**Who it is for**
- A service company refits steel frames and attachments in its own depots and builds the equipment it uses there.
- Welders now wait while parts are clamped. The company wants an enclosed cobot welding cell with a hand-turned, two-station turntable and a six-axis arm.
- Volume: 30 cells a year.

**Work**
- One station is loaded while the other is welded.
- Each station takes work of 1.3 × 0.85 m and 150 kg, held by the depots' clamping kit (16 mm pins, 50 mm grid), at a working height of 900 to 1150 mm.
- One person swaps stations within 10 s of release, pushing with 100 N at most; 100 swaps a day.
- Under the same load, a station returns to within 0.5 mm.
- Loading one station moves the work on the other by less than 1 mm.
- The arm carries 10 kg and holds an upright tool 1.15 m from its base axis. Tool face: ISO 9409-1-50-4-M6.

**Place**
- Floor bay 3.75 m wide and 4.5 m deep, swing included; 3.1 m headroom.
- 2200 kg at most.
- Indoors, up to 35 °C, with spatter and grinding dust.
- Available: 230 V single phase, 1600 W without the welding source; air at 6 bar in 6 mm tube; 200 mm extraction duct.

**Safety**
- ISO 10218-2, with safety functions to PL d.
- Finger gaps at moving edges of at least 25 mm (ISO 13854).
- People outside are shielded from arc, spatter and arm.

**Service**
- Depot crews strip and repair everything, the arm included, with parts from ordinary dealers.

**Maker**
- A general machine builder with machining, fabrication, finishing and wiring, and outside suppliers for castings, forgings, mouldings, extrusions, printed parts, heat treatment and electronics.

---

**What the swing and the arm must carry**

The turntable is the heavy moving thing. With 150 kg on each table I estimate its inertia at 480 kg m². A half turn in 10 s, speeding up for half of it, needs 0.126 rad/s², or 60 N m. At a handle 1.27 m out that is 48 N. If the operator arrives at 1 m/s, the unit brings ½ × 480 × (1/1.27)² = 150 J. A hard shove of 600 N at the handle presses a stop at 0.76 m with 1.0 kN.

The other hard case is one loaded table: 1500 N at 552 mm tilts the pivot with 828 N m.

**Two stations within one arm's reach**

Tables that run lengthwise out from the pivot would allow a narrow partition. But a piece of 1.3 × 0.85 m then swings at 1.42 m, and from an arm 0.2 m clear of that circle its inner end is almost 1.6 m away. Laid along the partition, the same piece needs 1.26 m to the middle of its inner edge. So I set the tables that way, back to back on a vertical pivot, and let the partition between them be the front door. The arm then always works straight ahead.

Each plate is 1500 × 1000 mm. Its corners swing at 1288 mm, the partition's edge at 1290 mm and the handles at 1290.5 mm. An opening of 2630 mm would leave the handles 24.5 mm, less than the finger gap of 25, so it is 2640 mm. That gives them 29.5 mm, of which 4.5 mm is for the welded frames' tolerance. The arm stands 1500 mm behind the pivot. The swing ends 75 mm before the plate that the arm is bolted to, but crosses the arm's working space, so the arm must park sideways first.

**A pivot held at both ends**

A single slewing ring at the floor is simpler. With 0.1 mm of play across 200 mm, though, it lets the partition's top move 1 mm. The portal needs a header anyway, so I use two bearings 2.14 m apart. A 22208 self-aligning roller bearing on the sill takes the weight. The tilt puts 828 / 2.14 = 390 N sideways on it and on a UCF208 in the header. Both align themselves, so a welded frame will do.

The column is 100 × 100 × 6 tube in S355. One loaded table bends it by about 0.64 mrad, which moves a table's outer edge 0.7 mm. The cranked supports are boxes of 5 mm plate. At their shallowest, 102 mm deep, a 330 kg table with its work gives 3240 N × 0.38 m over 58,900 mm³, or 21 MPa.

**Stopping and locking**

A hydraulic damper for each end position, rated 330 J, takes the 150 J. The striker then lands in a V block of 42CrMo4, with 1 mm of damper stroke left.

A 16 mm pin rises into a tab 1.2 m from the pivot. A spring raises it with 15 N against about 2 N of weight, and air draws it down, so loss of air or power leaves a closed door locked. The slot has about 0.9 mm of play round the swing, because a one-sided load shifts the tab. The damper's spring keeps the tab on one flank of the pin, and the table repeats from there.

**An arm that the depots can strip**

A complete bought arm would be quicker to fit, but its joints are closed to the crews. I build the arm from catalogue reducers, frameless motors, brakes and bearings, in three joint sizes with one layout.

The links are 613 and 572 mm, and the wrist adds 120 mm. At full stretch the tool loads the shoulder with 10 × 9.81 × 1.3 = 128 N m, and the arm's own weight adds an estimated 130. The shoulder motor gives 4.1 N m × 100 × 0.65 = 267 N m. The elbow needs about 115 N m of its 123, and the wrist about 20 of its 32. The shoulder's brake holds 5 × 100 = 500 N m. At 120°/s the large motors turn at 2000 rpm, below their 2100.

Joint housings and the elbow are sand cast in A356 round one core each. At 30 to 90 of a size a year this suits the closed barrel-and-neck shape, and only the seats, mouths and holes are machined. Sleeves, shafts, flanges and tube ends are turned aluminium. The links are drawn tube, bonded and pinned to their ends. Caps are printed in PA12, since their slanted shape needs no tool that way.

**Cabin, tables and what they are made of**

Thirty cells a year call for laser cutting, folding, sawn tube and welding in jigs. Most wall panels are 800 mm wide with 2 mm sheets, about 50 kg each, so two people can place them. The cell has some 44 m² of sheet. At 3 mm it would gain 345 kg and pass 2200 kg.

The service door has two leaves of 484 mm. A single leaf of 972 mm would take 4.9 m of depth while it opens to the rear, and the bay has 4.5. With two, the turntable's swing takes 1.23 m, the cabin 2.69 m and the open leaf 0.51 m, together 4.43 m. Each leaf has its own guard lock. The first carries a strip over the joint between them, against arc light, and so opens first.

The fixture plates are 12 mm 42CrMo4 with 600 holes of 16.1 mm. Pads hold them 20 mm above the frames, so pins and clamps have room below. They stay unpainted because they carry the welding return.

**Power, cables and guards**

A sealed compartment on the rear wall holds the supplies, contactors and controllers. Its 2.3 m² sheds about 115 W at 10 K over the room. Cables run along the wall's foot, through the sill and beam, and up to a plug on the arm's base. In the arm, a loose harness runs from board to board through the hollow joints, with slack for a full turn each way.

The welding returns, two 11 mm cables, pass through the 25 mm bore of the lower pivot, so the current need not cross a bearing. The safety controller reads the emergency stops, door tags, lock sensor and service door. It releases the pin only when arm and arc are off.

**Building and servicing it**

Sill and beam are levelled first. Hub, stops, lock, pedestal and jambs follow, then the partition is lowered in and the header fitted over it. Supports and tables are bolted on, then the arm, walls, compartment and roof.

Each joint is built on the bench and strips from both ends. A cap comes off with three screws and bares the board. A hatch in the sill reaches the lock's air line and sensor.

**Check against the brief**

The covers and screens asked for below are not yet in the model that follows. Both must be worked out and added before it is released.

- Volume: the processes suit 30 a year; not costed.
- Work size, load and grid: met, 1500 × 1000 mm plates on the 50 mm grid, 150 kg each at 21 MPa in supports of S235. Working height: met, 1027 mm, within 900 to 1150.
- Swap: 48 N worked for 10 s; bearing friction is to be tested. Duty of 100 swaps a day: to be tested.
- Return within 0.5 mm: to be tested.
- Influence of loading under 1 mm: to be tested. The column alone gives 0.7 mm, and sway of the portal adds to it. That sway must be worked out first, and a stiffer column chosen if the sum passes 1 mm.
- Arm: reach met, 1317 mm from the base axis against 1150, with the arm's 174 mm sideways offset. The 10 kg payload isn't shown for an upright tool: on an estimated arm weight, the shoulder has only about 3% in hand at full stretch and the elbow 7%. Both must be tested, and larger motors fitted if they fall short. A tool tilted outward there, with its weight beyond the flange, uses that up, so the controller must limit its reach. Tool face: met. An upright torch does not reach a strip beside the partition, 0.13 m wide at the middle and more at the corners. Long seams there need a tilted torch or another clamping position, which the company has still to agree to.
- Bay: met, against 3.75 m of width, 4.5 m of depth and 3.1 m of headroom. It is 3.37 m wide over the pendant bracket and 2.81 m high over the duct's collar. Depth is 4.01 m with the turntable's swing, and 4.43 m while the service door opens to the rear. Mass: met, 1948 of 2200 kg.
- Supply: the 15 A fuse holds the drives to 720 W on average, which meets 1600 W. Peaks of a few seconds at the supply's full output would pass it: 1500 W and the 24 V supply's 120 W, at about 90% efficiency, draw 1800 W. Besides the drives, the 48 V supply feeds the brakes with 44 W and the boards' logic with at most 96 W, by its 2 A fuse. So the controller caps the drives' summed current at 24 A, and the peak is (24 × 48 + 44 + 96 + 120) / 0.9 = 1569 W. Below 88.3% efficiency it would pass 1600 W, so the supplies' data must confirm more, or the cap must drop. The cap may slow the arm; to be tested. Air: met, the lock works at 6 bar through 6 mm fittings. Duct: met. One of the roof's two 200 mm openings has a collar and the other a lid, and they can change places.
- 35 °C and dust: at full average load the supplies lose 109 W, the controls 37 W and the brake chopper up to 50 W. That heats the compartment by up to some 17 K over the room, to 52 °C, so the devices' ratings must be checked there. How the plastic caps stand spatter, and the seals dust, is to be tested.
- Finger gap: met at the jambs, missed at the header, the stops and under the turntable. The handle passes the jambs at 29.5 mm. The control boxes, door switch and status light are 10 mm wider than the jambs and would leave only about 26 mm if centred, so they sit 5 mm further out, flush with the jambs' inner faces. But the partition's top passes 8 mm under the header, 2.3 m up, and the striker closes on its stops near the floor. The turntable also passes 17 mm over the damper posts, 6 mm over the table sensor and 5 mm over the lowered lock pin. All these places need covers that keep fingers out and still let the partition swing.
- Shielding: missed as drawn. The side slots, a 140 mm gap under the partition, the 8 mm over it and the 4 mm gaps round the service door let arc light out and need screens. Rigid ones at the jambs would bar the swing, so their form and material are to be worked out.
- ISO 10218-2 and PL d: to be assessed on the finished cell, once the level of each safety function has been worked out before release.
- Repair by depot crews: partly missed. The drives unscrew and their reducers, brakes and bearings are catalogue parts, but each motor is bonded to its sleeve and shaft, as are its bearings' outer rings, and the arm links are bonded too. These, the castings and the boards must be kept as the company's own spares. Does the company accept that stock in place of dealers' parts?

design.py (build123d, millimetres) builds the pieces and their assembly, and ends with product, the parts list, where each made piece names the folder of its shop programs. Its other words: bodies: what moves as one, the first standing still; joins: how the copies of a body hold; joints: a tree, each at 0 in the pose drawn; after: joints that move first; holds_by: the pair that keeps a setting, or hand, or load; stops: copies that meet at the end of a range; couples: gears, screws, belts and cables; followers: pushed along until they touch; cables: drawn only; order: each copy with the way it comes from, and how far; show: about six seconds of the product at work; carries: the load of its use; yearly: how many are made in a year; spec: the ratings, loads, sizes and flows of such a product; drives: what moves each axis; tools: tool points with their payload; unit: two parts of one bought reducer or screw; tolerances: datums, sizes and fits that matter, by piece. Part 1 of 5:

FILE: design.py
"""Enclosed cobot welding cell with a hand-turned two-station turntable and a six-axis arm."""
import math
from functools import cache
from types import SimpleNamespace as Sizes

from build123d import *


# ---------------------------------------------------------------- cabin
CABIN_W, CABIN_D, CABIN_H, WALL_H = 3290, 2690, 2750, 2500
SHEET, SHEET_R, CORNER_R, CORNER_FOLD = 2, 2, 50, 3
BAY, CORNER_SIDE, CORNER_REAR = 800, 145, 195
DOOR_BAY = 1040
NARROW_BAY = CABIN_W - 2 * CORNER_REAR - 2 * BAY - DOOR_BAY
UPRIGHT_W, WALL_T = 30, 60
RAIL_T, RAIL_H, TUBE_WALL = 30, 50, 2
RIB_W, RIB_T = 30, 20
RECESS = 6  # the wall sheets lie this far behind the frames
RAIL_LINE = RECESS + SHEET + RAIL_T / 2
BOLT_LINE, BOLT_LEVELS = 42, (100, WALL_H / 2, WALL_H - 100)
JAMB_BOLT_LEVELS, BUSH_L = (400, 1250, 2200), 12
SPARE_HOLE_X, SPARE_HOLE_LEVELS = 1467, (2270, 2470)
TAB_W, TAB_H, TAB_LEVELS = 90, 40, (20, WALL_H - 20)
CLAMP_H, CLAMP_LEG, CLAMP_HOLES = 120, 31, 60
RAIL_ANGLE_L, RAIL_ANGLE_H, FLOOR_ANGLE, FLOOR_ANGLE_W, FLOOR_SCREW_Z = 40, 44, 45, 26, 30
BAND_RETURN, BAND_FLANGE, RELIEF = 70, 60, 3
RAIL_BOLT = BAY / 4  # from each seam to a roof bolt or floor anchor
BAND_BOLT_X = CABIN_W / 2 - CORNER_REAR - RAIL_BOLT
ROOF_BEAMS, ROOF_PITCH = 7, 415
ROOF_END = CABIN_D / 2 - ROOF_PITCH
PORT_D, PORT_X, PORT_Y = 200, 825, 1970  # takes a 200 extraction duct
PORT_FLANGE, PORT_PCD, COLLAR_D, COLLAR_H = 250, 226, 198, 60  # one port has the duct's collar, the other a lid
LEAF_GAP = 4
LEAF_W, LEAF_H = (DOOR_BAY - 2 * UPRIGHT_W - 3 * LEAF_GAP) / 2, WALL_H - 2 * RAIL_H - 2 * LEAF_GAP  # two leaves, so that the open door stays in the bay
LEAF_X, DOOR_OPEN, DOOR_STRIP_W = (LEAF_W + LEAF_GAP) / 2, 170, 28
DOOR_X = -CABIN_W / 2 + CORNER_REAR + 2 * BAY + DOOR_BAY / 2
HINGE_LEVELS, HINGE_OUT, HINGE_D, HINGE_L = (250, 1250, 2250), 9, 16, 80
GUARD_X, GUARD_PITCH, PULL_PITCH = -130, 60, 140  # GUARD_X counts from a leaf's middle
DOUBLER_W, DOUBLER_H, KNOB_D, KNOB_H = 40, 100, 40, 35

# ---------------------------------------------------------------- portal, beam and pedestal
PIVOT_Y, OPENING, JAMB_W, JAMB_D, JAMB_WALL = 60, 2640, 60, 120, 4
PORTAL_W = OPENING + 2 * JAMB_W
JAMB_X = OPENING / 2 + JAMB_W / 2
PROUD = 25  # sill and header stand before the cabin's face
SILL_W, SILL_H, SILL_T, SILL_R = 370, 180, 6, 8
SILL_Y = SILL_W / 2 - PROUD
BEAM_H, BEAM_END = 170, 1850
BEAM_L = BEAM_END - (SILL_W - PROUD)
DUCT_D, DUCT_Z = 70, 90  # cable way in the bulkheads
RETURN_DUCT, RETURN_DUCT_Y, RETURN_DUCT_Z = 40, 110, 135  # the welding returns have a way of their own
HATCH_X, HATCH_Y, HATCH_W, HATCH_D, HATCH_LAP = 1130, 185, 200, 220, 20
ANCHOR_T, ANCHOR_Z, ANCHOR_W, ANCHOR_HOLE, LEVEL_PITCH, LEVEL_L, BEAM_FOOT_W = 16, 10, 120, 18, 90, 50, 240
FOOT_T, FOOT_W, FOOT_D = 10, 140, 170
FOOT_BOLTS = ((-75, -15), (-75, 85), (0, 85))  # from the jamb's middle
GUSSET_W, GUSSET_H, GUSSET_Y = 65, 100, 100
JAMB_Z = SILL_H + FOOT_T
HEADER_W, HEADER_H, HEADER_T, HEADER_R, NOTCH_W, NOTCH_H = 170, 180, 4, 5, 190, 25
HEADER_BOLTS, NUT_PLATE_W, NUT_PLATE_H, NUT_PLATE_Z = (WALL_H - 130, WALL_H - 50), 50, 150, WALL_H - 80
JAMB_HOLE_LEVELS = (2342, 2482)
UCF_Z, UCF_SIDE, UCF_BOLTS, UCF_HOLE, UCF_REACH = 2380, 130, 102, 16, 51.2  # flanged bearing unit UCF208
BEARING_PLATE_L, BEARING_PLATE_T, BEARING_SHIM = 200, 15, 3  # the shim is picked so that the lower bearing alone takes the weight
HUB_D, HUB_H, HUB_PLATE, HUB_BOLTS, HUB_SCREWS = 110, 65, 160, 124, 94
RACE_BORE, RACE_OD, RACE_T, RACE_SEAT, HUB_BORE, SEAL_BORE, SEAL_T = 40, 80, 23, 15, 68, 50, 10  # self-aligning roller bearing 22208
HUB_SEAT, JOURNAL = RACE_OD - 0.024, RACE_BORE - 0.02  # the outer ring is pressed in, N7; both stubs slide into their rings
ARM_Y, SEAT_Z = 1560, 1110
PEDESTAL_W, PEDESTAL_WALL, PEDESTAL_TOP, TOP_T = 160, 6, 270, 12
PEDESTAL_FOOT_W, PEDESTAL_FOOT_L, PEDESTAL_FOOT_T, PEDESTAL_FOOT_Y = 340, 480, 15, 1605
PEDESTAL_BOLTS, ADAPTER_SCREWS, ARM_DUCT = (280, 400), 230, 44
PEDESTAL_FLANGE, PEDESTAL_PCD, PEDESTAL_SLOT, PEDESTAL_HOLES, PEDESTAL_HOLES_DOWN = 300, 240, 20, 60, 80
PEDESTAL_L = SEAT_Z - 2 * TOP_T - BEAM_H - 2 * PEDESTAL_FOOT_T

# ---------------------------------------------------------------- turntable: x along the partition, y out over a table
SWING = 47.5
FINGER_GAP, DOOR_Z0, DOOR_Z1, STILE, STILE_R = 30, 320, 2312, 40, 3  # the gap must be 25; the rest is for the handles and the frames' tolerance
DOOR_R = OPENING / 2 - FINGER_GAP
COLUMN, COLUMN_WALL, COLUMN_Z0, COLUMN_PLATE = 100, 6, 290, 12
COLUMN_Z1 = DOOR_Z1 - COLUMN_PLATE
LEAF_L = DOOR_R - STILE - COLUMN / 2
SKIN_Y = RAIL_T / 2 + SHEET
STUB_BORE, STUB_TIP = 25, 190
UPPER_STUB_TOP = UCF_Z - 0.5  # so that the partition cannot lift
HANDLE_D, HANDLE_OUT, HANDLE_R, HANDLE_Z0, HANDLE_L = 25, 143, 55, 915, 750
HANDLE_FOOT_H, HANDLE_FOOT_T, HANDLE_BOLTS = 80, 4, 56
PLATE_L, PLATE_W, PLATE_T, PLATE_R, GRID, GRID_HOLE = 1500, 1000, 12, 10, 50, 16.1  # system 16 fixture table
TABLE_IN, FRAME_Z, FRAME_W, FRAME_H, FRAME_WALL, JOIST_PITCH = 52, 935, 40, 60, 3, 300
TABLE_Y = TABLE_IN + PLATE_W / 2
PAD_T, PAD_D, EDGE_PAD_W, EDGE_PAD_L, EDGE_PAD_PITCH = 20, 30, 10, 180, 560  # the pads lie between the holes, and leave room for a bolt's nose
EDGE_PAD_X = (PLATE_L - GRID) / 2 + 14
PLATE_SCREWS = [(x, y) for x in (-450, 0, 450) for y in (-JOIST_PITCH, JOIST_PITCH)] + [(-500, 0), (500, 0)]
BLOCK_X, BLOCK_W, BLOCK_H, BLOCK_Z = 680, 40, 125, 895
CRANK, CRANK_T, CRANK_R, CRANK_TOP = 100, 5, 6, 716
FLANGE_T, FLANGE_Z0, FLANGE_H, FLANGE_BOLT_X, FLANGE_BOLT_LEVELS = 12, 290, 280, 26, (315, 546)
CRANK_ROOT = COLUMN / 2 + FLANGE_T
CRANK_UPPER = [(CRANK_ROOT, 520), (160, 490), (325, 490), (TABLE_Y - CRANK / 2, 667), (TABLE_Y - CRANK / 2, CRANK_TOP)]
CRANK_LOWER = [(CRANK_ROOT, 342), (170, 388), (372, 388), (TABLE_Y + CRANK / 2, 618), (TABLE_Y + CRANK / 2, CRANK_TOP)]
CHEEK_SEAMS = (Plane((0, 265, 0), z_dir=(0, 1, 0)), Plane((0, 345, 510), z_dir=(0, 1, 1)))
SADDLE_L, SADDLE_H, SADDLE_WALL, SADDLE_BOLT_X = 680, 60, 4, 33
RETURN_D, RETURN_GLAND, RETURN_HOLE, RETURN_Z, RETURN_EXIT, RETURN_BOLT = 11, 20, 32, 435, 830, (-100, -100)  # way of the welding return
TAG_X, TAG_Z, TAG_W, TAG_H, TAG_OUT, TAG_T, TAG_WEB = 1220, 2302, 50, 100, 105, 3, 55
TAG_Y, TAG_SCREWS, READ_HEAD = 85, 28, 30  # a tag ends 10 under the read head
STOP_X, STRIKER_D, STRIKER_L, STRIKER_T, STRIKER_PAD_T, STRIKER_Z, STRIKER_IN = 760, 24, 59, 10, 12, 250, 520
VEE_W, VEE_T, VEE_H, VEE_ANGLE, VEE_DEPTH, VEE_SCREWS, VEE_Z, VEE_RELIEF = 50, 20, 40, 120, 5, 32, 270, 3
VEE_Y = PIVOT_Y + STRIKER_D / 2 / math.sin(math.radians(VEE_ANGLE / 2)) - VEE_DEPTH
VEE_SHIM, VEE_SETTING = 2, 1.5  # shimmed until the lock pin enters, and shifted onto the striker
POST_T, POST_H, DAMPER_POST_W, DAMPER_POST_H, POST_FOOT_W, POST_FOOT_D = 40, 104, 60, 117, 80, 60
POST_Z = SILL_H + SILL_T
DAMPER_X, DAMPER_Z, DAMPER_Y, DAMPER_STROKE = 690, 275, 218, 50
DAMPER_D, DAMPER_L, DAMPER_NUT, DAMPER_NUT_T = 33, 167, 40, 7  # M33 x 1.5, 330 J: the loaded tables, 480 kg m2, bring 150 J at 1 m/s on the handle
DAMPER_TIP = PIVOT_Y + STRIKER_T / 2 - DAMPER_STROKE + 1  # 1 of its stroke is left at the stop
BULKHEADS = (HUB_PLATE / 2, SILL_W / 2, DAMPER_X, PORTAL_W / 2 - SILL_T)  # under hub, beam, dampers and jambs
SENSOR_X, SENSOR_Y, SENSOR_W, SENSOR_H, SENSOR_FOOT, SENSOR_SCREWS, SENSOR_Z, SENSOR_SLOT = -560, 40, 95, 64, 65, 60, 50, 16
LOCK_X, LOCK_OUT, LOCK_D, LOCK_TOP, LOCK_TRAVEL = 1200, 45, 16, 365, 50
CYLINDER_D, CYLINDER_L, NOSE_D, NOSE_L, NOSE_PITCH, ROD_D, ROD_OUT, ROD_IN = 28, 137, 20, 13, 1.5, 8, 41, 12  # under the sill: its spring locks, air unlocks
AIR_D, AIR_THREAD, AIR_PITCH, AIR_FITTING_L, AIR_PORT = 6, 9.73, 0.907, 19, 16  # 6 mm tube, ports G1/8
LOCK_L = LOCK_TOP - SILL_H - ROD_OUT - LOCK_TRAVEL + ROD_IN
LOCK_SENSOR, LOCK_SENSOR_T = (1195, 44), 40  # under the sill: on only while the piston's magnet, and so the pin, is fully up
LOCK_TAB_W, LOCK_TAB_L, LOCK_TAB_T, LOCK_SLOT = 50, 60, 6, 6
LOCK_PLAY = 0.8  # the pin enters with one table loaded too; the damper's spring then holds the tab against it
GUIDE_D, GUIDE_H, GUIDE_FLANGE, GUIDE_FLANGE_T, GUIDE_SCREWS, GUIDE_TAP, GUIDE_VENT, GUIDE_VENT_Z = 26, 115, 56, 7, 44, 16, 4, 24
BOX_W, BOX_D, BOX_H, BOX_Z, BOX_SCREWS, LIGHT_H, LIGHT_Z, LIGHT_SCREWS = 70, 60, 160, 1715, 130, 310, 1475, 280
SWITCH_Z, SWITCH_SCREWS, WIRE_HOLE = 2230, 70, 14
UNIT_OUT = (BOX_W - JAMB_W) / 2  # the units are wider than the jambs, and sit flush with their inner faces
UNIT_X = JAMB_X + UNIT_OUT

# ---------------------------------------------------------------- compartment and pendant bracket
CABINET_W, CABINET_D, CABINET_H, CABINET_Z, CABINET_BACK = 700, 500, 650, 60, 4
CABINET_LIP, CABINET_SCREW_LEVELS = 35, (100, 550)
GLAND_Y, ENTRY_R, SIGNAL_D, POWER_D = 70, 10, 5, 9  # it is sealed against weld dust; its 2.3 m2 shed 115 W at 10 K over the room
DEVICES = {  # width, height, depth, z on the back plate, and the x of each copy
    "Drive supply": (125, 250, 130, 470, -250), "Control supply": (40, 125, 115, 480, -145), "Contactor": (45, 80, 90, 480, -80, -15), "Brake chopper": (50, 160, 110, 460, 60),
    "Safety relay": (45, 100, 115, 480, 135), "Motion controller": (110, 160, 100, 460, 240), "Terminal strip": (300, 50, 45, 200, 60),
}
PENDANT_W, PENDANT_H, PENDANT_OUT, PENDANT_LIP, PENDANT_T, STOP_BOX, STOP_OFFSET = 420, 220, 80, 40, 4, 70, 160
STOP_SCREWS, ESCAPE_UP = STOP_BOX - 16, 110
PORT_EDGE, GROMMET, CORD_GRIP, CORD_GRIP_Y, EARTH_AT = 50, 40, 16, 130, (-170, 120)
# In the rear wall above the compartment: x along the wall, and the height.
MAINS_AT, WALL_EARTH_AT, MAIN_SWITCH_AT, VALVE_AT, WELDER_AT, HOSE_AT = (160, 1175), (80, 1175), (160, 1000), (260, 1000), (-120, 1000), (0, 850)
MAIN_SWITCH_W, MAIN_SWITCH_H, MAIN_SWITCH_D, MAIN_SWITCH_SCREWS, HOSE_PORT = 90, 130, 80, 100, 110
VALVE_L, VALVE_W, VALVE_T, VALVE_COIL, VALVE_PORT, VALVE_SCREWS = 44, 27, 18, 38, 8, ((-17.5, 9), (17.5, 9))

# ---------------------------------------------------------------- arm
SHOULDER_H, UPPER_ARM, FOREARM, ELBOW_OFFSET, TOOL_OFFSET = 181, 613, 572, 122, 116.5
LEAN, DROOP = 10, 16.5
# A joint's own frame: z along its axis toward the output, z = 0 at the reducer's seat, x along its neck. Insides
LARGE = Sizes(name="Large", barrel=154, neck=146, neck_bore=136, neck_z=-57, neck_l=90, face=29, back=-117, slant=12, cap=25, cap_r=16,
              ring=16, radial=12, radial_l=12, collar=140, web=6, sleeve=121, lip=4, flange_l=25,
              gear=32, od=147, flange=11, pcd=132, screw=5, body=115, depth=32.5, out_z=25, in_z=-39.5, bore=36, shaft=44,
              out_d=97, out_pcd=72, out_l=12, in_d=54, in_pcd=45, in_screw=4, in_l=35, gear_grams=(3060, 900, 400),
              stator=100, stack=26, coil=6, gap_d=75, rotor_bore=62, rim=2.5, motor="4.1 N m, 48 V 22 A, 2100 rpm", motor_grams=(800, 280),
              wall_z=-82, brake_d=100, disc=76, brake_pcd=90, brake="5 N m, 24 V 10 W", brake_grams=(620, 110),
              lane=57, rated=267, peak=330, speed=120)
MEDIUM = Sizes(name="Medium", barrel=121, neck=112, neck_bore=103, neck_z=-35, neck_l=74, face=24, back=-84, slant=10, cap=36, cap_r=18,
               ring=12, radial=8, radial_l=10, collar=108, web=5, sleeve=94, lip=3, flange_l=20,
               gear=25, od=115, flange=9, pcd=102, screw=4, body=90, depth=27.5, out_z=21, in_z=-33.5, bore=29, shaft=35,
               out_d=76, out_pcd=57, out_l=10, in_d=42, in_pcd=35.5, in_screw=3, in_l=30, gear_grams=(1428, 420, 200),
               stator=85, stack=18, coil=5.5, gap_d=63, rotor_bore=51, rim=2.2, motor="1.9 N m, 48 V 15.5 A, 3000 rpm", motor_grams=(440, 155),
               wall_z=-65, brake_d=66, disc=50, brake_pcd=58, brake="2.5 N m, 24 V 6 W", brake_grams=(260, 45),
               lane=51, rated=123, peak=150, speed=180)
SMALL = Sizes(name="Small", barrel=90, neck=86, neck_bore=76, neck_z=-40, neck_l=58, face=22, back=-80, slant=7, cap=24, cap_r=9,
              ring=10, radial=8, radial_l=10, collar=79, web=5, sleeve=68, lip=3, flange_l=16,
              gear=17, od=84, flange=7, pcd=74, screw=3, body=64, depth=28.5, out_z=20, in_z=-35.5, bore=19, shaft=24,
              out_d=54, out_pcd=40, out_l=10, in_d=36, in_pcd=29, in_screw=3, in_l=20, gear_grams=(680, 200, 120),
              stator=60, stack=10, coil=4.5, gap_d=43, rotor_bore=35, rim=1.8, motor="0.5 N m, 48 V 5.5 A, 4000 rpm", motor_grams=(140, 46),
              wall_z=-58, brake_d=66, disc=39, brake_pcd=48, brake="0.6 N m, 24 V 6 W", brake_grams=(150, 20),
              lane=36.3, rated=32, peak=54, speed=180)
# The motor's rear end, the cable tube and the board come in two sizes. The bus plugs, XT60 and XT30, pass the tube's bore and the lane
# between sleeve and barrel; the motor plugs, MR60 and MR30, pass the sleeve's slot. plug_l: from a socket's pins to the back of its plug.
# ring_press: the seats of both encoder rings stand this much over the rings' H7 bores
LARGE.end = MEDIUM.end = ARM_END = Sizes(
    name="Arm", journal=25, race=37, split=28.8, width=7, shaft_bore=21, brake=16, brake_foot=6, notch=17, slot=(23, 9.5),
    tube=20, tube_bore=17.4, tube_race=27, tube_split=23.4, tube_flange=36, tube_pcd=28, ring_press=0.04,
    board="Drive board", board_d=100, board_hole=19, flat=44, plug_l=25, plug_h=4.2, bus_pitch=7.2, phase_pitch=6.2, core=3, phase=3,
    neck_bus=(10.5, 11), neck_signal=(17.5, -7.5), bore_bus=45, bore_signal=35, motor_pins=12.5, brake_socket=(30, -22))
SMALL.end = WRIST_END = Sizes(
    name="Wrist", journal=20, race=27, split=23.4, width=4, shaft_bore=16, brake=11, brake_foot=7, notch=10, slot=(13, 6.5),
    tube=15, tube_bore=12.4, tube_race=21, tube_split=17.9, tube_flange=29, tube_pcd=22, ring_press=0.035,
    board="Wrist drive board", board_d=74, board_hole=15, flat=30, plug_l=20, plug_h=2.6, bus_pitch=5, phase_pitch=3.5, core=2.1, phase=1.5,
    neck_bus=(7, 11), neck_signal=(15, -6), bore_bus=33, bore_signal=29, motor_pins=10, brake_socket=(20, -17.5))
RATIO, GEAR_SCREWS, INPUT_SCREWS, PILOT_L = 100, 12, 6, 3
CAST_WALL, BLEND, STOCK, SOCKET, SPIGOT, SPIGOT_WALL, RADIAL_Z, SINK = 4.5, 2.5, 2, 12, 11.5, 7, 6, 0.3
PLAY, BOND, LEAD_IN, LIP_SEAL_T = 0.06, 0.04, 0.5, 4
END_ROOM = 0.8  # behind the rotor's rear bearing: the reducer alone locates the shaft
PIN_D, PIN_L, PIN_HOLE, PIN_SLOT_L, PIN_ANGLE = 3, 8, 3.1, 8.5, 15  # pins clock each drive, spigot and tube, and so the joints' zeros
POST_PCD, POST_ANGLE, BRAKE_ANGLE, LEAD_ANGLE = 58, 60, 90, 120
BOARD_T, BOARD_POST, CAP_POST = 1.6, 12, 5
BUS_ANGLE, SIGNAL_ANGLE, READER_R, READER_ANGLE = 258, 218, 17, 300  # one pair of harness sockets faces the bore, one the neck
RING_D, RING_T, OUT_RING_D, JACKING_PCD, TUBE_RACE_W, TUBE_FLANGE_T = 46, 3, 32, 29, 4, 2
CAP_WALL, CAP_LIP, GASKET_T, GASKET_GAP = 2.5, 3, 3, 2  # the foam is squeezed by a third
for j in (LARGE, MEDIUM, SMALL):
    j.hub = j.in_l - 4
    j.rotor_z = j.in_z - 2.5
    j.stack_z = j.rotor_z - 2
    j.brake_z = j.wall_z - j.end.width - 2
    j.post_z = j.brake_z - j.end.brake
    j.board_z = j.post_z - BOARD_POST
    j.lead_r = (j.stator / 2 - j.rim + j.gap_d / 2 + 1.3) / 2
    j.slot_r = j.lead_r - 1
    j.web_z = j.out_z + j.web
    j.tube_z = j.post_z - 2 - 2 * RING_T
    j.end.tail, j.end.flats, j.end.ring_bore = j.end.journal - 0.5, j.end.journal - 1.5, j.end.journal - 2
BASE_D, BASE_FOOT, BASE_FOOT_T, BASE_FLARE, BASE_FLOOR, BASE_PCD, DOWEL = 148, 190, 10, 28, 6, 170, 8
DOWEL_HOLE, DOWEL_SLOT = DOWEL + 0.02, 10  # a hole locates the base and a radial slot clocks it
PLUG_D, PLUG_PITCH, PLUG_L, PLUG_Z, PLUG_ANGLE, RISER_R = 20, 1.5, 22, 52, 70, 190  # the arm's cable comes up behind the pedestal to a plug in the open
BASE_H = SHOULDER_H - LARGE.face + LARGE.neck_z
UPPER_TUBE, UPPER_WALL, FORE_TUBE, FORE_WALL, TUBE_COLLAR, TUBE_LAP = 110, 3, 86, 2.5, 6, 25
LAP_PLAY = 0.4  # takes up the drawn tubes' tolerance; the ends are bonded square in a jig
CONE_FOOT, CONE_H = 18, 66
KNEE_D, KNEE_OUT_D, KNEE_HINGE, KNEE_STRAIGHT = 116, 88, 61, 13
KNEE_Z, KNEE_L = ELBOW_OFFSET - MEDIUM.face + MEDIUM.neck_z, KNEE_HINGE + KNEE_STRAIGHT
KNEE_WALLS = (8.5, 6.2, 5, 5, 5, 6, 8)
UPPER_TUBE_L = UPPER_ARM - LARGE.neck_l - CONE_H - MEDIUM.neck_l - TUBE_COLLAR
FORE_TUBE_L = FOREARM - KNEE_L - SMALL.neck_l - 2 * TUBE_COLLAR
TOOL_L = TOOL_OFFSET - SMALL.face + SMALL.neck_z
TOOL_D, TOOL_FACE, TOOL_PCD, TOOL_RECESS, TOOL_RECESS_T, TOOL_PIN = 88, 63, 50, 31.5, 6, 6  # ISO 9409-1-50-4-M6
TOOL_WALL, TOOL_TAP, TOOL_PIN_T, TOOL_SOCKET_Z = 16, 9, 8, 27  # blind holes keep the wrist closed

CLEAR = {3: 3.4, 4: 4.5, 5: 5.5, 6: 6.6, 8: 9, 10: 11, 12: 13.5}
PITCH = {3: 0.5, 4: 0.7, 5: 0.8, 6: 1, 8: 1.25, 10: 1.5, 12: 1.75, 14: 2, 16: 2}
TAPPING_D, PILOT = 4.8, 3.8  # sheet-metal screws in the 2 mm walls
SLEEVE, SLEEVE_WALL = {6: 10, 8: 14, 10: 17, 12: 20}, {6: 1.5, 8: 2.5, 10: 3, 12: 3}  # welded in wherever a bolt crosses a thin tube
WELD_NUT = {10: Sizes(flats=17, height=8, hole=12.5), 12: Sizes(flats=19, height=10, hole=14.8)}  # DIN 929, under sill and beam
SUNK_HEAD = 2.24  # ISO 10642, times the thread
UP, DOWN = (Align.CENTER, Align.CENTER, Align.MIN), (Align.CENTER, Align.CENTER, Align.MAX)
CUT = Mode.SUBTRACT


# ================================================================ sketches
def beside(points, distance):
    """The corners of a line that runs at that distance to the left of the given one."""
    corners = [Vector(*p) for p in points]
    ways = [(b - a).normalized() for a, b in zip(corners, corners[1:])]
    lefts = [Vector(-w.Y, w.X) for w in (ways[0], *ways, ways[-1])]
    return [p + (a + b) * (distance / (1 + a.dot(b))) for p, a, b in zip(corners, lefts, lefts[1:])]


def folded(plane, points, t, radius):
    """Section of a bent sheet that lies to the left of the points. radius: inside, one for all bends or one for each."""
    right, left = beside(points, 0), beside(points, t)
    radii = radius if isinstance(radius, tuple) else (radius,) * (len(points) - 2)
    with BuildSketch(plane) as section:
        Polygon(*[(p.X, p.Y) for p in right + left[::-1]], align=None)
        for k, r in enumerate(radii, 1):
            turns_left = (right[k] - right[k - 1]).cross(right[k + 1] - right[k]).Z > 0
            for corner, outside in ((right[k], turns_left), (left[k], not turns_left)):
                fillet(section.vertices().sort_by_distance(corner)[0], r + t * outside)
    return section.sketch


def hollow(plane, w, h, wall, r=None):
    """Section of a rectangular tube, with corners of two walls' radius."""
    r = r or 2 * wall
    with BuildSketch(plane) as section:
        RectangleRounded(w, h, r)
        RectangleRounded(w - 2 * wall, h - 2 * wall, r - wall, mode=CUT)
    return section.sketch


def outline(corners):
    """Half section of a round piece from its corners (diameter, z), or (diameter, z, chamfer)."""
    points, result = [Vector(c[0] / 2, c[1]) for c in corners], []
    for k, (corner, p) in enumerate(zip(corners, points)):
        neighbours = points[k - 1], points[(k + 1) % len(points)]
        result += [p + (q - p).normalized() * corner[2] for q in neighbours] if len(corner) > 2 else [p]
    return [(p.X, p.Y) for p in result]


def turned(corners):
    with BuildSketch(Plane.XZ) as section:
        Polygon(*outline(corners), align=None)
    return section.sketch


def circle(pcd, count, z=0, start=0):
    """Places on a bolt circle."""
    return [Rot(0, 0, start + 360 * k / count) * Pos(pcd / 2, 0, z) for k in range(count)]


def radial(d, count, z):
    """Places round a cylinder of diameter d, each with its z pointing outward."""
    return [at * Rot(0, 90, 0) for at in circle(d, count, z, 180 / count)]


def facing(way, *point):
    """A place at the point, with its z along that way."""
    return Pos(*point) * {"+X": Rot(0, 90, 0), "-X": Rot(0, -90, 0), "+Y": Rot(-90, 0, 0), "-Y": Rot(90, 0, 0), "+Z": Rot(0, 0, 0), "-Z": Rot(180, 0, 0)}[way]


def corners_of(w, h):
    return [(x * w / 2, y * h / 2) for x in (-1, 1) for y in (-1, 1)]


# ================================================================ walls: x along the wall, y inward from its outer face
@cache
def make_upright(cabinet=False):
    with BuildPart() as tube:
        extrude(hollow(Plane((0, WALL_T / 2, 0)), UPRIGHT_W, WALL_T, TUBE_WALL), WALL_H)
        with Locations(*[facing("+X", UPRIGHT_W / 2, BOLT_LINE, z) for z in BOLT_LEVELS]):
            Hole(SLEEVE[8] / 2, UPRIGHT_W)
        with Locations(*[facing("-Y", 0, 0, z) for z in TAB_LEVELS], facing("+Y", 0, WALL_T, FLOOR_SCREW_Z)):
            Hole(PILOT / 2, TUBE_WALL)
        if cabinet:
            with Locations(*[facing("+Y", 0, WALL_T, CABINET_Z + z) for z in CABINET_SCREW_LEVELS]):
                Hole(PILOT / 2, TUBE_WALL)
    return tube.part


@cache
def make_crush_sleeve(bolt, length):
    with BuildPart() as sleeve:
        with BuildSketch():
            Circle(SLEEVE[bolt] / 2)
            Circle(SLEEVE[bolt] / 2 - SLEEVE_WALL[bolt], mode=CUT)
        extrude(amount=length / 2, both=True)
    return sleeve.part


@cache
def make_wall_rail(bay):
    with BuildPart() as tube:
        extrude(hollow(Plane.YZ, RAIL_T, RAIL_H, TUBE_WALL), bay / 2 - UPRIGHT_W, both=True)
        with GridLocations(abs(bay - 2 * RAIL_BOLT), 0, 2, 1):
            Hole(SLEEVE[8] / 2)
    return tube.part


WALL_SHEET_H = (WALL_H - RAIL_H) / 2


@cache
def make_wall_sheet(bay, port=False):
    with BuildPart() as sheet:
        Box(bay - 2 * UPRIGHT_W, WALL_SHEET_H, SHEET, align=UP)
        if port:  # for a cable grommet
            with Locations((-STOP_OFFSET, PORT_EDGE - WALL_SHEET_H / 2, 0)):
                Hole(GROMMET / 2)
    return sheet.part


@cache
def make_service_sheet():
    """Behind the compartment, with the ways in for mains, air, torch hose and welding returns."""
    holes = [(*MAINS_AT, GROMMET), (*WALL_EARTH_AT, CLEAR[4]), (*WELDER_AT, CORD_GRIP + 0.2), (*HOSE_AT, HOSE_PORT),
             *[(MAIN_SWITCH_AT[0], MAIN_SWITCH_AT[1] + k * MAIN_SWITCH_SCREWS / 2, CLEAR[4]) for k in (-1, 1)],
             *[(VALVE_AT[0] + x, VALVE_AT[1] - y, CLEAR[3]) for x, y in VALVE_SCREWS]]
    with BuildPart() as sheet:
        add(make_wall_sheet(BAY))
        for x, z, d in holes:
            with Locations((-x, WALL_SHEET_H / 2 - z, 0)):
                Hole(d / 2)
    return sheet.part


@cache
def make_wall_rib():
    with BuildPart() as tube:
        extrude(hollow(Plane.XY, RIB_W, RIB_T, TUBE_WALL), WALL_H / 2 - 1.5 * RAIL_H)
        with Locations(facing("+Y", 0, RIB_T / 2, RAIL_H)):
            Hole(4 / 2, TUBE_WALL)  # vent
    return tube.part


@cache
def make_seam_clamp():
    x, leg = UPRIGHT_W + SHEET, WALL_T + SHEET - CLAMP_LEG
    with BuildPart() as clamp:
        extrude(folded(Plane.XY, [(x, leg), (x, WALL_T + SHEET), (-x, WALL_T + SHEET), (-x, leg)], SHEET, SHEET_R), CLAMP_H / 2, both=True)
        with Locations(facing("+X", x, BOLT_LINE, 0)):
            Hole(CLEAR[8] / 2, 2 * x)
        with Locations(facing("+Y", 0, WALL_T + SHEET, 0)), GridLocations(0, CLAMP_HOLES, 1, 2):
            Hole(CLEAR[6] / 2, SHEET)
    return clamp.part


@cache
def make_rail_angle():
    """Under a clamp's bolt, it backs the end of the middle rail."""
    with BuildPart() as angle:
        extrude(folded(Plane.XY, [(0, WALL_T - RAIL_T), (0, 0), (RAIL_ANGLE_L, 0)], SHEET, SHEET_R), RAIL_ANGLE_H / 2, both=True)
        with Locations(facing("-X", 0, BOLT_LINE - RAIL_T, 0)):
            Hole(CLEAR[8] / 2, SHEET)
    return angle.part


@cache
def make_floor_angle():
    with BuildPart() as angle:
        extrude(folded(Plane.YZ, [(0, FLOOR_ANGLE), (0, 0), (FLOOR_ANGLE, 0)], SHEET, SHEET_R), FLOOR_ANGLE_W / 2, both=True)
        with Locations(facing("-Y", 0, 0, FLOOR_SCREW_Z)):
            Hole(CLEAR[5] / 2, SHEET)
        with Locations((0, FLOOR_SCREW_Z, SHEET)):
            Hole(CLEAR[8] / 2, SHEET)  # M8 floor anchor
    return angle.part


@cache
def make_seam_tab():
    with BuildPart() as tab:
        with BuildSketch():
            RectangleRounded(TAB_W, TAB_H, 3)
            with GridLocations(UPRIGHT_W, 0, 2, 1):
                Circle(CLEAR[5] / 2, mode=CUT)
        extrude(amount=SHEET)
    return tab.part


@cache
def make_front_corner(side):
    """From the cabin's front left corner; the right one is its mirror image."""
    front = (CABIN_W - PORTAL_W) / 2
    with BuildPart() as corner:
        extrude(folded(Plane.XY, [(WALL_T, CORNER_SIDE), (0, CORNER_SIDE), (0, 0), (front, 0), (front, WALL_T)], SHEET, (CORNER_FOLD, CORNER_R - SHEET, CORNER_FOLD)), WALL_H, dir=(0, 0, 1))
        with Locations(*[facing("+Y", BOLT_LINE, CORNER_SIDE, z) for z in BOLT_LEVELS], *[facing("+X", front, BOLT_LINE, z) for z in JAMB_BOLT_LEVELS]):
            Hole(CLEAR[8] / 2, SHEET)
        with Locations(*[facing("-Y", CABIN_W / 2 - SPARE_HOLE_X, 0, z) for z in SPARE_HOLE_LEVELS]):
            Hole(CLEAR[8] / 2, SHEET)
        if side > 0:
            mirror(about=Plane.YZ, mode=Mode.REPLACE)
    return corner.part


@cache
def make_rear_corner():
    with BuildPart() as corner:
        extrude(folded(Plane.XY, [(WALL_T, CORNER_SIDE), (0, CORNER_SIDE), (0, 0), (CORNER_REAR, 0), (CORNER_REAR, WALL_T)], SHEET, (CORNER_FOLD, CORNER_R - SHEET, CORNER_FOLD)), WALL_H, dir=(0, 0, 1))
        with Locations(*[at for z in BOLT_LEVELS for at in (facing("+Y", BOLT_LINE, CORNER_SIDE, z), facing("+X", CORNER_REAR, BOLT_LINE, z))]):
            Hole(CLEAR[8] / 2, SHEET)
    return corner.part


@cache
def make_door_head():
    with BuildPart() as tube:
        extrude(hollow(Plane.YZ, RAIL_T, RAIL_H, TUBE_WALL), DOOR_BAY / 2 - UPRIGHT_W, both=True)
        with Locations(*[facing("+Y", side * (LEAF_X + GUARD_X) + k * GUARD_PITCH / 2, RAIL_T / 2, 0) for side in (-1, 1) for k in (-1, 1)]):
            Hole(PILOT / 2, TUBE_WALL)
    return tube.part


@cache
def make_service_skin():
    with BuildPart() as skin:
        with BuildSketch():
            Rectangle(LEAF_W, LEAF_H)
            with Locations((RAIL_H / 2 - LEAF_W / 2, 0)), GridLocations(0, PULL_PITCH, 1, 2):
                Circle(CLEAR[5] / 2, mode=CUT)
        extrude(amount=SHEET)
    return skin.part


@cache
def make_service_stile():
    with BuildPart() as tube:
        extrude(hollow(Plane.XY, RAIL_H, RAIL_T, TUBE_WALL), LEAF_H / 2, both=True)
        with Locations(*[facing("-Y", 0, -RAIL_T / 2, k * PULL_PITCH / 2) for k in (-1, 1)], facing("+Y", 0, RAIL_T / 2, 0)):
            Hole(PILOT / 2, TUBE_WALL)
    return tube.part


@cache
def make_service_rail():
    with BuildPart() as tube:
        extrude(hollow(Plane.YZ, RAIL_T, RAIL_H, TUBE_WALL), LEAF_W / 2 - RAIL_H, both=True)
        with Locations(*[facing("+Y", GUARD_X + k * GUARD_PITCH / 2, RAIL_T / 2, 0) for k in (-1, 1)]):
            Hole(PILOT / 2, TUBE_WALL)
    return tube.part


@cache
def make_door_strip():
    """On the first leaf, over the joint between the two."""
    with BuildPart() as strip:
        Box(DOOR_STRIP_W, LEAF_H, SHEET, align=UP)
    return strip.part


@cache
def make_hinge_doubler():
    with BuildPart() as plate:
        with BuildSketch():
            RectangleRounded(DOUBLER_W, DOUBLER_H, 3)
        extrude(amount=SHEET)
    return plate.part


@cache
def make_pendant_bracket():
    """Outside the right wall, with a shelf for the teach pendant and a seat for the emergency stop."""
    with BuildPart() as bracket:
        extrude(folded(Plane.YZ, [(-PENDANT_OUT, PENDANT_LIP), (-PENDANT_OUT, 0), (0, 0), (0, PENDANT_H)], PENDANT_T, PENDANT_T), PENDANT_W / 2, both=True)
        with Locations(facing("+Y", -STOP_OFFSET, 0, PENDANT_H / 2)):
            Hole(WIRE_HOLE / 2, PENDANT_T)
            with GridLocations(STOP_SCREWS, 0, 2, 1):
                Hole(4 / 2, PENDANT_T)
    return bracket.part


@cache
def make_button_plate():
    """Welded to a rail inside the cabin, for the stop that also frees the service door."""
    with BuildPart() as plate:
        with BuildSketch():
            with Locations((0, -BOX_H / 2)):
                RectangleRounded(BOX_W, BOX_H / 2 + ESCAPE_UP + RAIL_H / 2, 6, align=(Align.CENTER, Align.MIN))
            with GridLocations(0, BOX_SCREWS, 1, 2):
                Circle(4 / 2, mode=CUT)
        extrude(amount=-PENDANT_T)
    return plate.part


# ================================================================ roof
BAND_H = CABIN_H - WALL_H - SHEET


@cache
def make_end_band():
    x, flange_x = CABIN_W / 2, CABIN_W / 2 - BAND_RETURN
    bend = SHEET + SHEET_R
    with BuildPart() as band:
        extrude(folded(Plane.XY, [(-x, BAND_RETURN), (-x, 0), (x, 0), (x, BAND_RETURN)], SHEET, CORNER_R - SHEET), BAND_H, dir=(0, 0, 1))
        Box(2 * (flange_x + RELIEF), 2 * bend, bend + SHEET, align=UP, mode=CUT)  # leaves a relief at each end of the flange
        extrude(folded(Plane.YZ, [(0, 2 * bend), (0, 0), (BAND_FLANGE, 0)], SHEET, SHEET_R), flange_x, both=True)
        with Locations((0, RAIL_LINE, SHEET)), GridLocations(2 * BAND_BOLT_X, 0, 2, 1):
            Hole(CLEAR[8] / 2, SHEET)
    return band.part


@cache
def make_side_band():
    with BuildPart() as band:
        extrude(folded(Plane.YZ, [(0, BAND_H), (0, 0), (BAND_FLANGE, 0)], SHEET, SHEET_R), CABIN_D / 2 - BAND_RETURN, both=True)
        with Locations((0, RAIL_LINE, SHEET)), GridLocations(2 * RAIL_BOLT, 0, 6, 1):
            Hole(CLEAR[8] / 2, SHEET)
    return band.part


@cache
def make_roof_beam():
    with BuildPart() as tube:
        extrude(hollow(Plane.YZ, RAIL_T, RAIL_H, TUBE_WALL), CABIN_W / 2 - SHEET, both=True)
        with Locations(facing("-Z", 0, 0, -RAIL_H / 2)):
            Hole(4 / 2, TUBE_WALL)  # vent
    return tube.part


@cache
def make_roof_end_sheet(ports):
    with BuildPart() as sheet:
        with BuildSketch() as flat:
            Rectangle(CABIN_W, ROOF_END, align=(Align.CENTER, Align.MIN))
            fillet(flat.vertices().group_by(Axis.Y)[0], CORNER_R)
            if ports:
                with Locations((0, CABIN_D - PORT_Y)), GridLocations(2 * PORT_X, 0, 2, 1):
                    Circle(PORT_D / 2, mode=CUT)
                    with PolarLocations(PORT_PCD / 2, 4):
                        Circle(PILOT / 2, mode=CUT)
        extrude(amount=SHEET)
    return sheet.part


@cache
def make_port_lid():
    with BuildPart() as lid:
        with BuildSketch():
            Circle(PORT_FLANGE / 2)
            with PolarLocations(PORT_PCD / 2, 4):
                Circle(CLEAR[5] / 2, mode=CUT)
        extrude(amount=SHEET)
    return lid.part


@cache
def make_roof_middle_sheet():
    with BuildPart() as sheet:
        Box(CABIN_W, CABIN_D - 2 * ROOF_END, SHEET, align=UP)
    return sheet.part


# ================================================================ portal, beam and pedestal
def channel(plane, width, height, t, r):
    """Section of a channel that stands on its two legs."""
    return folded(plane, [(width / 2, 0), (width / 2, height), (-width / 2, height), (-width / 2, 0)], t, r)


HATCH_SCREWS = corners_of(HATCH_W - HATCH_LAP, HATCH_D - HATCH_LAP)
SENSOR_BOLTS = [(SENSOR_X + k * SENSOR_SCREWS / 2, SENSOR_Y + SENSOR_FOOT - 15) for k in (-1, 1)]
LOCK_SENSOR_BOLTS = [(LOCK_SENSOR[0] + k * SENSOR_SCREWS / 2, LOCK_SENSOR[1]) for k in (-1, 1)]
SENSOR_WIRE_X = SENSOR_X + SENSOR_W / 2 + 20
LOCK_AT = Pos(LOCK_X, PIVOT_Y - LOCK_OUT, SILL_H)
RISER = Vector(0, ARM_Y) + Vector(RISER_R, 0).rotate(Axis.Z, PLUG_ANGLE)


@cache
def make_sill():
    with BuildPart() as sill:
        extrude(channel(Plane.YZ.shift_origin((0, SILL_Y, 0)), SILL_W, SILL_H, SILL_T, SILL_R), PORTAL_W / 2, both=True)
        with BuildSketch(Plane.XY.offset(SILL_H)):
            for side in (-1, 1):
                with Locations((side * HATCH_X, HATCH_Y)):
                    RectangleRounded(HATCH_W - 2 * HATCH_LAP, HATCH_D - 2 * HATCH_LAP, 10)
                    with Locations(*HATCH_SCREWS):
                        Circle(5 / 2)
                with Locations(*[(side * (JAMB_X + x), PIVOT_Y + y) for x, y in FOOT_BOLTS]):
                    Circle(WELD_NUT[12].hole / 2)
                with Locations((side * (JAMB_X - 5), PIVOT_Y)):
                    Circle(RETURN_HOLE / 2)
            with Locations((0, PIVOT_Y)):
                Circle(HUB_BORE / 2)
                with Locations(*corners_of(HUB_BOLTS, HUB_BOLTS)):
                    Circle(WELD_NUT[10].hole / 2)
            with Locations(*LOCK_SENSOR_BOLTS):
                Circle(CLEAR[5] / 2)
            with Locations(*SENSOR_BOLTS, *[(LOCK_AT * at).position for at in circle(GUIDE_SCREWS, 3, -SILL_H, 90)]):
                Circle(5 / 2)
            with Locations((SENSOR_WIRE_X, PIVOT_Y)):
                Circle(WIRE_HOLE / 2)
            with Locations((LOCK_X, PIVOT_Y - LOCK_OUT)):
                Circle(CYLINDER_D / 2 + 1)
        extrude(amount=-SILL_T, mode=CUT)
        with Locations(facing("+Y", 0, SILL_W - PROUD, DUCT_Z)):
            Hole(DUCT_D / 2, SILL_T)
    return sill.part


@cache
def make_bulkhead(height):
    with BuildPart() as plate:
        with BuildSketch() as flat:
            Rectangle(SILL_W - 2 * SILL_T, height - SILL_T, align=(Align.CENTER, Align.MIN))
            chamfer(flat.vertices().group_by(Axis.Y)[-1], SILL_R + 2)
            if height == SILL_H:
                with Locations((0, DUCT_Z)):
                    Circle(DUCT_D / 2, mode=CUT)
                with Locations((RETURN_DUCT_Y, RETURN_DUCT_Z)):
                    Circle(RETURN_DUCT / 2, mode=CUT)
        extrude(amount=SILL_T / 2, both=True)
    return plate.part


@cache
def make_anchor_plate(length):
    with BuildPart() as plate:
        with BuildSketch():
            Rectangle(length, ANCHOR_W)
            Circle(ANCHOR_HOLE / 2, mode=CUT)  # M16 floor anchor
            with GridLocations(LEVEL_PITCH, 0, 2, 1):
                Circle(16 / 2, mode=CUT)
        extrude(amount=ANCHOR_T)
    return plate.part


@cache
def make_base_beam():
    with BuildPart() as beam:
        extrude(channel(Plane.XZ, SILL_W, BEAM_H, SILL_T, SILL_R), BEAM_L, dir=(0, -1, 0))
        with Locations((RISER.X, RISER.Y - BEAM_END, BEAM_H)):
            Hole(ARM_DUCT / 2 + 5, SILL_T)
        with Locations((0, PEDESTAL_FOOT_Y - BEAM_END, BEAM_H)), GridLocations(*PEDESTAL_BOLTS, 2, 2):
            Hole(WELD_NUT[12].hole / 2, SILL_T)
    return beam.part


@cache
def make_hatch_cover():
    with BuildPart() as cover:
        with BuildSketch():
            RectangleRounded(HATCH_W, HATCH_D, 8)
            with Locations(*HATCH_SCREWS):
                Circle(CLEAR[5] / 2, mode=CUT)
        extrude(amount=SHEET)
    return cover.part


@cache
def make_jamb(side):
    """Heights count from the floor."""
    inner, outer = ("-X", "+X") if side > 0 else ("+X", "-X")
    units = [(BOX_Z, BOX_SCREWS), (LIGHT_Z, LIGHT_SCREWS)] if side > 0 else [(BOX_Z, BOX_SCREWS)]
    with BuildPart() as jamb:
        extrude(hollow(Plane.XY.offset(JAMB_Z), JAMB_W, JAMB_D, JAMB_WALL), WALL_H - JAMB_Z)
        with Locations(*[facing(outer, side * JAMB_W / 2, BOLT_LINE - PIVOT_Y, z) for z in JAMB_BOLT_LEVELS]):
            Hole(SLEEVE[8] / 2, JAMB_WALL)
        with Locations(*[facing(inner, -side * JAMB_W / 2, 0, z) for z in HEADER_BOLTS]):
            Hole(CLEAR[10] / 2, JAMB_WALL)
        with Locations(*[facing("-Y", 0, -JAMB_D / 2, z) for z in JAMB_HOLE_LEVELS]):
            Hole(CLEAR[8] / 2, JAMB_WALL)
        seats = [("-Y", -JAMB_D / 2, *unit) for unit in units] + [("+Y", JAMB_D / 2, SWITCH_Z, SWITCH_SCREWS)] * (side > 0)
        for way, y, z, screws in seats:
            with Locations(facing(way, side * UNIT_OUT, y, z)):
                Hole(WIRE_HOLE / 2, JAMB_WALL)
                with GridLocations(0, screws, 1, 2):
                    Hole(4 / 2, JAMB_WALL)
    return jamb.part


@cache
def make_jamb_bush():
    """Welded flush into a jamb's wall, for a corner's bolt."""
    with BuildPart() as bush:
        Cylinder(SLEEVE[8] / 2, BUSH_L, align=DOWN)
        Hole(8 / 2)
    return bush.part


@cache
def make_nut_plate():
    """Welded into the top of a jamb, for the header's bolts."""
    with BuildPart() as plate:
        with BuildSketch():
            RectangleRounded(NUT_PLATE_H, NUT_PLATE_W, 3)
            with Locations(*[(z - NUT_PLATE_Z, 0) for z in HEADER_BOLTS]):
                Circle(10 / 2, mode=CUT)
        extrude(amount=FOOT_T)
    return plate.part


@cache
def make_jamb_foot():
    with BuildPart() as foot:
        with BuildSketch():
            with Locations((JAMB_W / 2 - FOOT_W / 2, FOOT_D / 2 - JAMB_D / 2)):
                RectangleRounded(FOOT_W, FOOT_D, 5)
            with Locations(*FOOT_BOLTS):
                Circle(CLEAR[12] / 2, mode=CUT)
            with Locations((-5, 0)):
                Circle(RETURN_HOLE / 2, mode=CUT)
        extrude(amount=FOOT_T / 2, both=True)
    return foot.part


@cache
def make_gusset(width, height, t, toe):
    with BuildPart() as gusset:
        with BuildSketch():
            Polygon((toe, 0), (width, 0), (width, toe), (toe, height), (0, height), (0, toe), align=None)
        extrude(amount=t / 2, both=True)
    return gusset.part


def make_jamb_gusset():
    return make_gusset(GUSSET_W, GUSSET_H, SILL_T, 8)


@cache
def make_header():
    with BuildPart() as header:
        extrude(channel(Plane.YZ, HEADER_W, HEADER_H, HEADER_T, HEADER_R), OPENING / 2, both=True)
        with Locations((0, -HEADER_W / 2, 0)):
            Box(NOTCH_W, 2 * HEADER_T, NOTCH_H, align=UP, mode=CUT)  # reaches the bearing's grub screws
        with Locations((0, RAIL_LINE - PIVOT_Y, HEADER_H)), GridLocations(2 * BAND_BOLT_X, 0, 2, 1):
            Hole(CLEAR[8] / 2, HEADER_T)
        with Locations(facing("+Y", TAG_X, HEADER_W / 2, READ_HEAD / 2)), GridLocations(TAG_SCREWS, 0, 2, 1):
            Hole(4 / 2, HEADER_T)
    return header.part


@cache
def make_header_end():
    with BuildPart() as plate:
        with BuildSketch() as flat:
            Rectangle(HEADER_W - 2 * HEADER_T, HEADER_H - HEADER_T, align=(Align.CENTER, Align.MIN))
            chamfer(flat.vertices().group_by(Axis.Y)[-1], HEADER_R + 2)
            with Locations(*[(0, z - WALL_H + HEADER_H) for z in HEADER_BOLTS]):
                Circle(CLEAR[10] / 2, mode=CUT)
        extrude(amount=FOOT_T)
    return plate.part


@cache
def make_bearing_plate():
    with BuildPart() as plate:
        with BuildSketch():
            Rectangle(BEARING_PLATE_L, HEADER_W - 2 * HEADER_T)
            with Locations(*corners_of(UCF_BOLTS, UCF_BOLTS)):
                Circle(14 / 2, mode=CUT)
        extrude(amount=BEARING_PLATE_T)
    return plate.part


@cache
def make_bearing_shim():
    with BuildPart() as shim:
        with BuildSketch():
            RectangleRounded(UCF_SIDE, UCF_SIDE, 10)
            with GridLocations(UCF_BOLTS, UCF_BOLTS, 2, 2):
                Circle(UCF_HOLE / 2, mode=CUT)
        extrude(amount=BEARING_SHIM)
    return shim.part


HUB_SECTION = [(HUB_BORE, 0, LEAD_IN), (HUB_D, 0, LEAD_IN), (HUB_D, HUB_H, 4), (HUB_SEAT, HUB_H, 1), (HUB_SEAT, RACE_SEAT), (HUB_BORE, RACE_SEAT)]
HUB_TAP = 16


@cache
def make_hub():
    with BuildPart() as hub:
        revolve(turned(HUB_SECTION), Axis.Z)
        with Locations(*[at * Rot(180, 0, 0) for at in circle(HUB_SCREWS, 4)]):
            Hole(6 / 2, HUB_TAP)
            Hole(5 / 2, HUB_TAP + 3)
    return hub.part


@cache
def make_hub_plate():
    with BuildPart() as plate:
        with BuildSketch():
            RectangleRounded(HUB_PLATE, HUB_PLATE, 10)
            Circle(HUB_BORE / 2, mode=CUT)
            with Locations(*corners_of(HUB_BOLTS, HUB_BOLTS)):
                Circle(CLEAR[10] / 2, mode=CUT)
        extrude(amount=FOOT_T)
        with Locations(*[at * Rot(180, 0, 0) for at in circle(HUB_SCREWS, 4)]):
            CounterSinkHole(CLEAR[6] / 2, 6 * SUNK_HEAD / 2 + SINK, FOOT_T, 90)
    return plate.part


@cache
def make_pedestal_foot():
    with BuildPart() as foot:
        with BuildSketch():
            RectangleRounded(PEDESTAL_FOOT_W, PEDESTAL_FOOT_L, 15)
            with GridLocations(*PEDESTAL_BOLTS, 2, 2):
                Circle(CLEAR[12] / 2, mode=CUT)
            with Locations((0, ARM_Y - PEDESTAL_FOOT_Y)), PolarLocations(PEDESTAL_PCD / 2, 4):
                Circle(12 / 2, mode=CUT)
            with Locations((RISER.X, RISER.Y - PEDESTAL_FOOT_Y)):
                Circle(ARM_DUCT / 2, mode=CUT)
        extrude(amount=PEDESTAL_FOOT_T)
    return foot.part


@cache
def make_pedestal_flange():
    with BuildPart() as flange:
        with BuildSketch():
            Circle(PEDESTAL_FLANGE / 2)
            with PolarLocations(PEDESTAL_PCD / 2, 4):
                SlotCenterToCenter(PEDESTAL_SLOT, 15, rotation=90, mode=CUT)
        extrude(amount=PEDESTAL_FOOT_T)
    return flange.part


@cache
def make_pedestal_tube():
    with BuildPart() as tube:
        extrude(hollow(Plane.XY, PEDESTAL_W, PEDESTAL_W, PEDESTAL_WALL), PEDESTAL_L)
        with Locations(facing("-Y", 0, -PEDESTAL_W / 2, PEDESTAL_L - PEDESTAL_HOLES_DOWN)), GridLocations(PEDESTAL_HOLES, PEDESTAL_HOLES, 2, 2):
            Hole(6 / 2, PEDESTAL_WALL)  # for a hose holder
    return tube.part


@cache
def make_pedestal_cap():
    with BuildPart() as cap:
        Cylinder(PEDESTAL_TOP / 2, TOP_T, align=UP)
        with Locations(*circle(ADAPTER_SCREWS, 4)):
            Hole(10 / 2)
    return cap.part


@cache
def make_adapter_plate():
    with BuildPart() as plate:
        Cylinder(PEDESTAL_TOP / 2, TOP_T, align=DOWN)
        with Locations(*circle(ADAPTER_SCREWS, 4)):
            CounterSinkHole(CLEAR[10] / 2, 10 * SUNK_HEAD / 2 + SINK, TOP_T, 90)
        with Locations(*circle(BASE_PCD, 4, start=45)):  # arm seat: 4 x M8 on 170, two dowels
            Hole(8 / 2)
        with Locations(*circle(BASE_PCD, 2)):
            Hole(DOWEL / 2)
    return plate.part

# ================================================================ stops and lock
@cache
def make_stop_post():
    with BuildPart() as post:
        Box(VEE_W, POST_T, POST_H, align=UP)
        with Locations(facing("+Y", 0, POST_T / 2, VEE_Z - POST_Z)), GridLocations(VEE_SCREWS, 0, 2, 1):
            Hole(8 / 2 + VEE_SETTING, POST_T)
    return post.part


@cache
def make_vee_shim():
    with BuildPart() as shim:
        with BuildSketch():
            RectangleRounded(VEE_W, VEE_H, 2)
            with GridLocations(VEE_SCREWS, 0, 2, 1):
                Circle(CLEAR[8] / 2, mode=CUT)
        extrude(amount=VEE_SHIM)
    return shim.part


@cache
def make_vee_block():
    half = VEE_DEPTH * math.tan(math.radians(VEE_ANGLE / 2))
    with BuildPart() as block:
        Box(VEE_W, VEE_H, VEE_T, align=DOWN)
        with BuildSketch(Plane.XZ):
            Polygon((-half, 0), (0, -VEE_DEPTH), (half, 0), align=None)
            SlotCenterToCenter(2 * VEE_DEPTH, VEE_RELIEF, rotation=90)
        extrude(amount=VEE_H, both=True, mode=CUT)
        with GridLocations(VEE_SCREWS, 0, 2, 1):
            Hole(8 / 2)
    return block.part


@cache
def make_damper_post():
    with BuildPart() as post:
        Box(DAMPER_POST_W, POST_T, DAMPER_POST_H, align=UP)
        with Locations(facing("+Y", 0, POST_T / 2, DAMPER_Z - POST_Z)):
            Hole(DAMPER_D / 2 + 0.5, POST_T)
    return post.part


@cache
def make_post_foot():
    with BuildPart() as foot:
        with BuildSketch():
            RectangleRounded(POST_FOOT_W, POST_FOOT_D, 5)
        extrude(amount=SILL_T)
    return foot.part


@cache
def make_sensor_bracket():
    with BuildPart() as bracket:
        extrude(folded(Plane.YZ, [(0, SENSOR_H), (0, 0), (SENSOR_FOOT, 0)], TAG_T, TAG_T), SENSOR_W / 2, both=True)
        with BuildSketch(Plane.XZ), Locations((0, SENSOR_Z - 3)), GridLocations(SENSOR_SCREWS, 0, 2, 1):
            SlotOverall(SENSOR_SLOT, CLEAR[5], rotation=90)
        extrude(amount=-TAG_T, mode=CUT)
        with Locations(*[(x - SENSOR_X, y - SENSOR_Y, TAG_T) for x, y in SENSOR_BOLTS]):
            Hole(CLEAR[5] / 2, TAG_T)
    return bracket.part


GUIDE_CORE, GUIDE_CORE_L, LOCK_TAP = NOSE_D - NOSE_PITCH, GUIDE_TAP + 3, ROD_IN + 3
GUIDE_SECTION = [(NOSE_D, 0), (GUIDE_FLANGE, 0), (GUIDE_FLANGE, GUIDE_FLANGE_T, LEAD_IN), (GUIDE_D, GUIDE_FLANGE_T), (GUIDE_D, GUIDE_H, 1), (LOCK_D, GUIDE_H, LEAD_IN),
                 (LOCK_D, GUIDE_CORE_L), (GUIDE_CORE, GUIDE_CORE_L), (GUIDE_CORE, GUIDE_TAP), (NOSE_D, GUIDE_TAP)]
LOCK_PIN_SECTION = [(0, 0), (LOCK_D - PLAY, 0, LEAD_IN), (LOCK_D - PLAY, LOCK_L - 12), (LOCK_D - 7, LOCK_L), (0, LOCK_L)]


@cache
def make_lock_guide():
    with BuildPart() as guide:
        revolve(turned(GUIDE_SECTION), Axis.Z)
        with Locations(facing("+Y", 0, GUIDE_D / 2, GUIDE_VENT_Z)):
            Hole(GUIDE_VENT / 2, GUIDE_D / 2)
        with Locations(*circle(GUIDE_SCREWS, 3, GUIDE_FLANGE_T, 90)):
            Hole(CLEAR[5] / 2, GUIDE_FLANGE_T)
    return guide.part


@cache
def make_lock_pin():
    with BuildPart() as pin:
        revolve(turned(LOCK_PIN_SECTION), Axis.Z)
        with Locations(facing("-Z", 0, 0, 0)):
            Hole(ROD_D / 2, LOCK_TAP)
            Hole(6.8 / 2, LOCK_TAP + 3)
    return pin.part


# ================================================================ partition; heights count from the floor
FLANGE_BOLTS = [(k * FLANGE_BOLT_X, z) for z in FLANGE_BOLT_LEVELS for k in (-1, 1)]
HANDLE_BOLT_LEVELS = [z + k * HANDLE_BOLTS / 2 for z in (HANDLE_Z0, HANDLE_Z0 + HANDLE_L) for k in (-1, 1)]
RAIL_LEVELS = (DOOR_Z0 + RAIL_H / 2, FRAME_Z + FRAME_H, COLUMN_Z1 - RAIL_H / 2)
RACE_TOP = JAMB_Z + RACE_SEAT + RACE_T
LOWER_STUB_SECTION = [(STUB_BORE, STUB_TIP, LEAD_IN), (JOURNAL, STUB_TIP, 1), (JOURNAL, RACE_TOP), (SEAL_BORE, RACE_TOP, 1), (SEAL_BORE, COLUMN_Z0, LEAD_IN), (STUB_BORE, COLUMN_Z0, LEAD_IN)]
UPPER_STUB_SECTION = [(0, COLUMN_Z1), (SEAL_BORE, COLUMN_Z1, LEAD_IN), (SEAL_BORE, UCF_Z - UCF_REACH, LEAD_IN), (JOURNAL, UCF_Z - UCF_REACH), (JOURNAL, UPPER_STUB_TOP, 1), (0, UPPER_STUB_TOP)]
STRIKER_SECTION = [(CLEAR[10], 0, LEAD_IN), (STRIKER_D, 0, 1), (STRIKER_D, STRIKER_L, 1), (CLEAR[10], STRIKER_L, LEAD_IN)]
STRIKER_PAD_L = STOP_X + 30 - STRIKER_IN + 10


@cache
def make_column():
    with BuildPart() as column:
        extrude(hollow(Plane.XY.offset(COLUMN_Z0), COLUMN, COLUMN, COLUMN_WALL), COLUMN_Z1 - COLUMN_Z0)
        with Locations(*[facing("+Y", x, COLUMN / 2, z) for x, z in FLANGE_BOLTS]):
            Hole(SLEEVE[12] / 2, COLUMN)
        with Locations(facing("+Y", 0, COLUMN / 2, RETURN_Z)):
            Hole(STUB_BORE / 2, COLUMN)
    return column.part
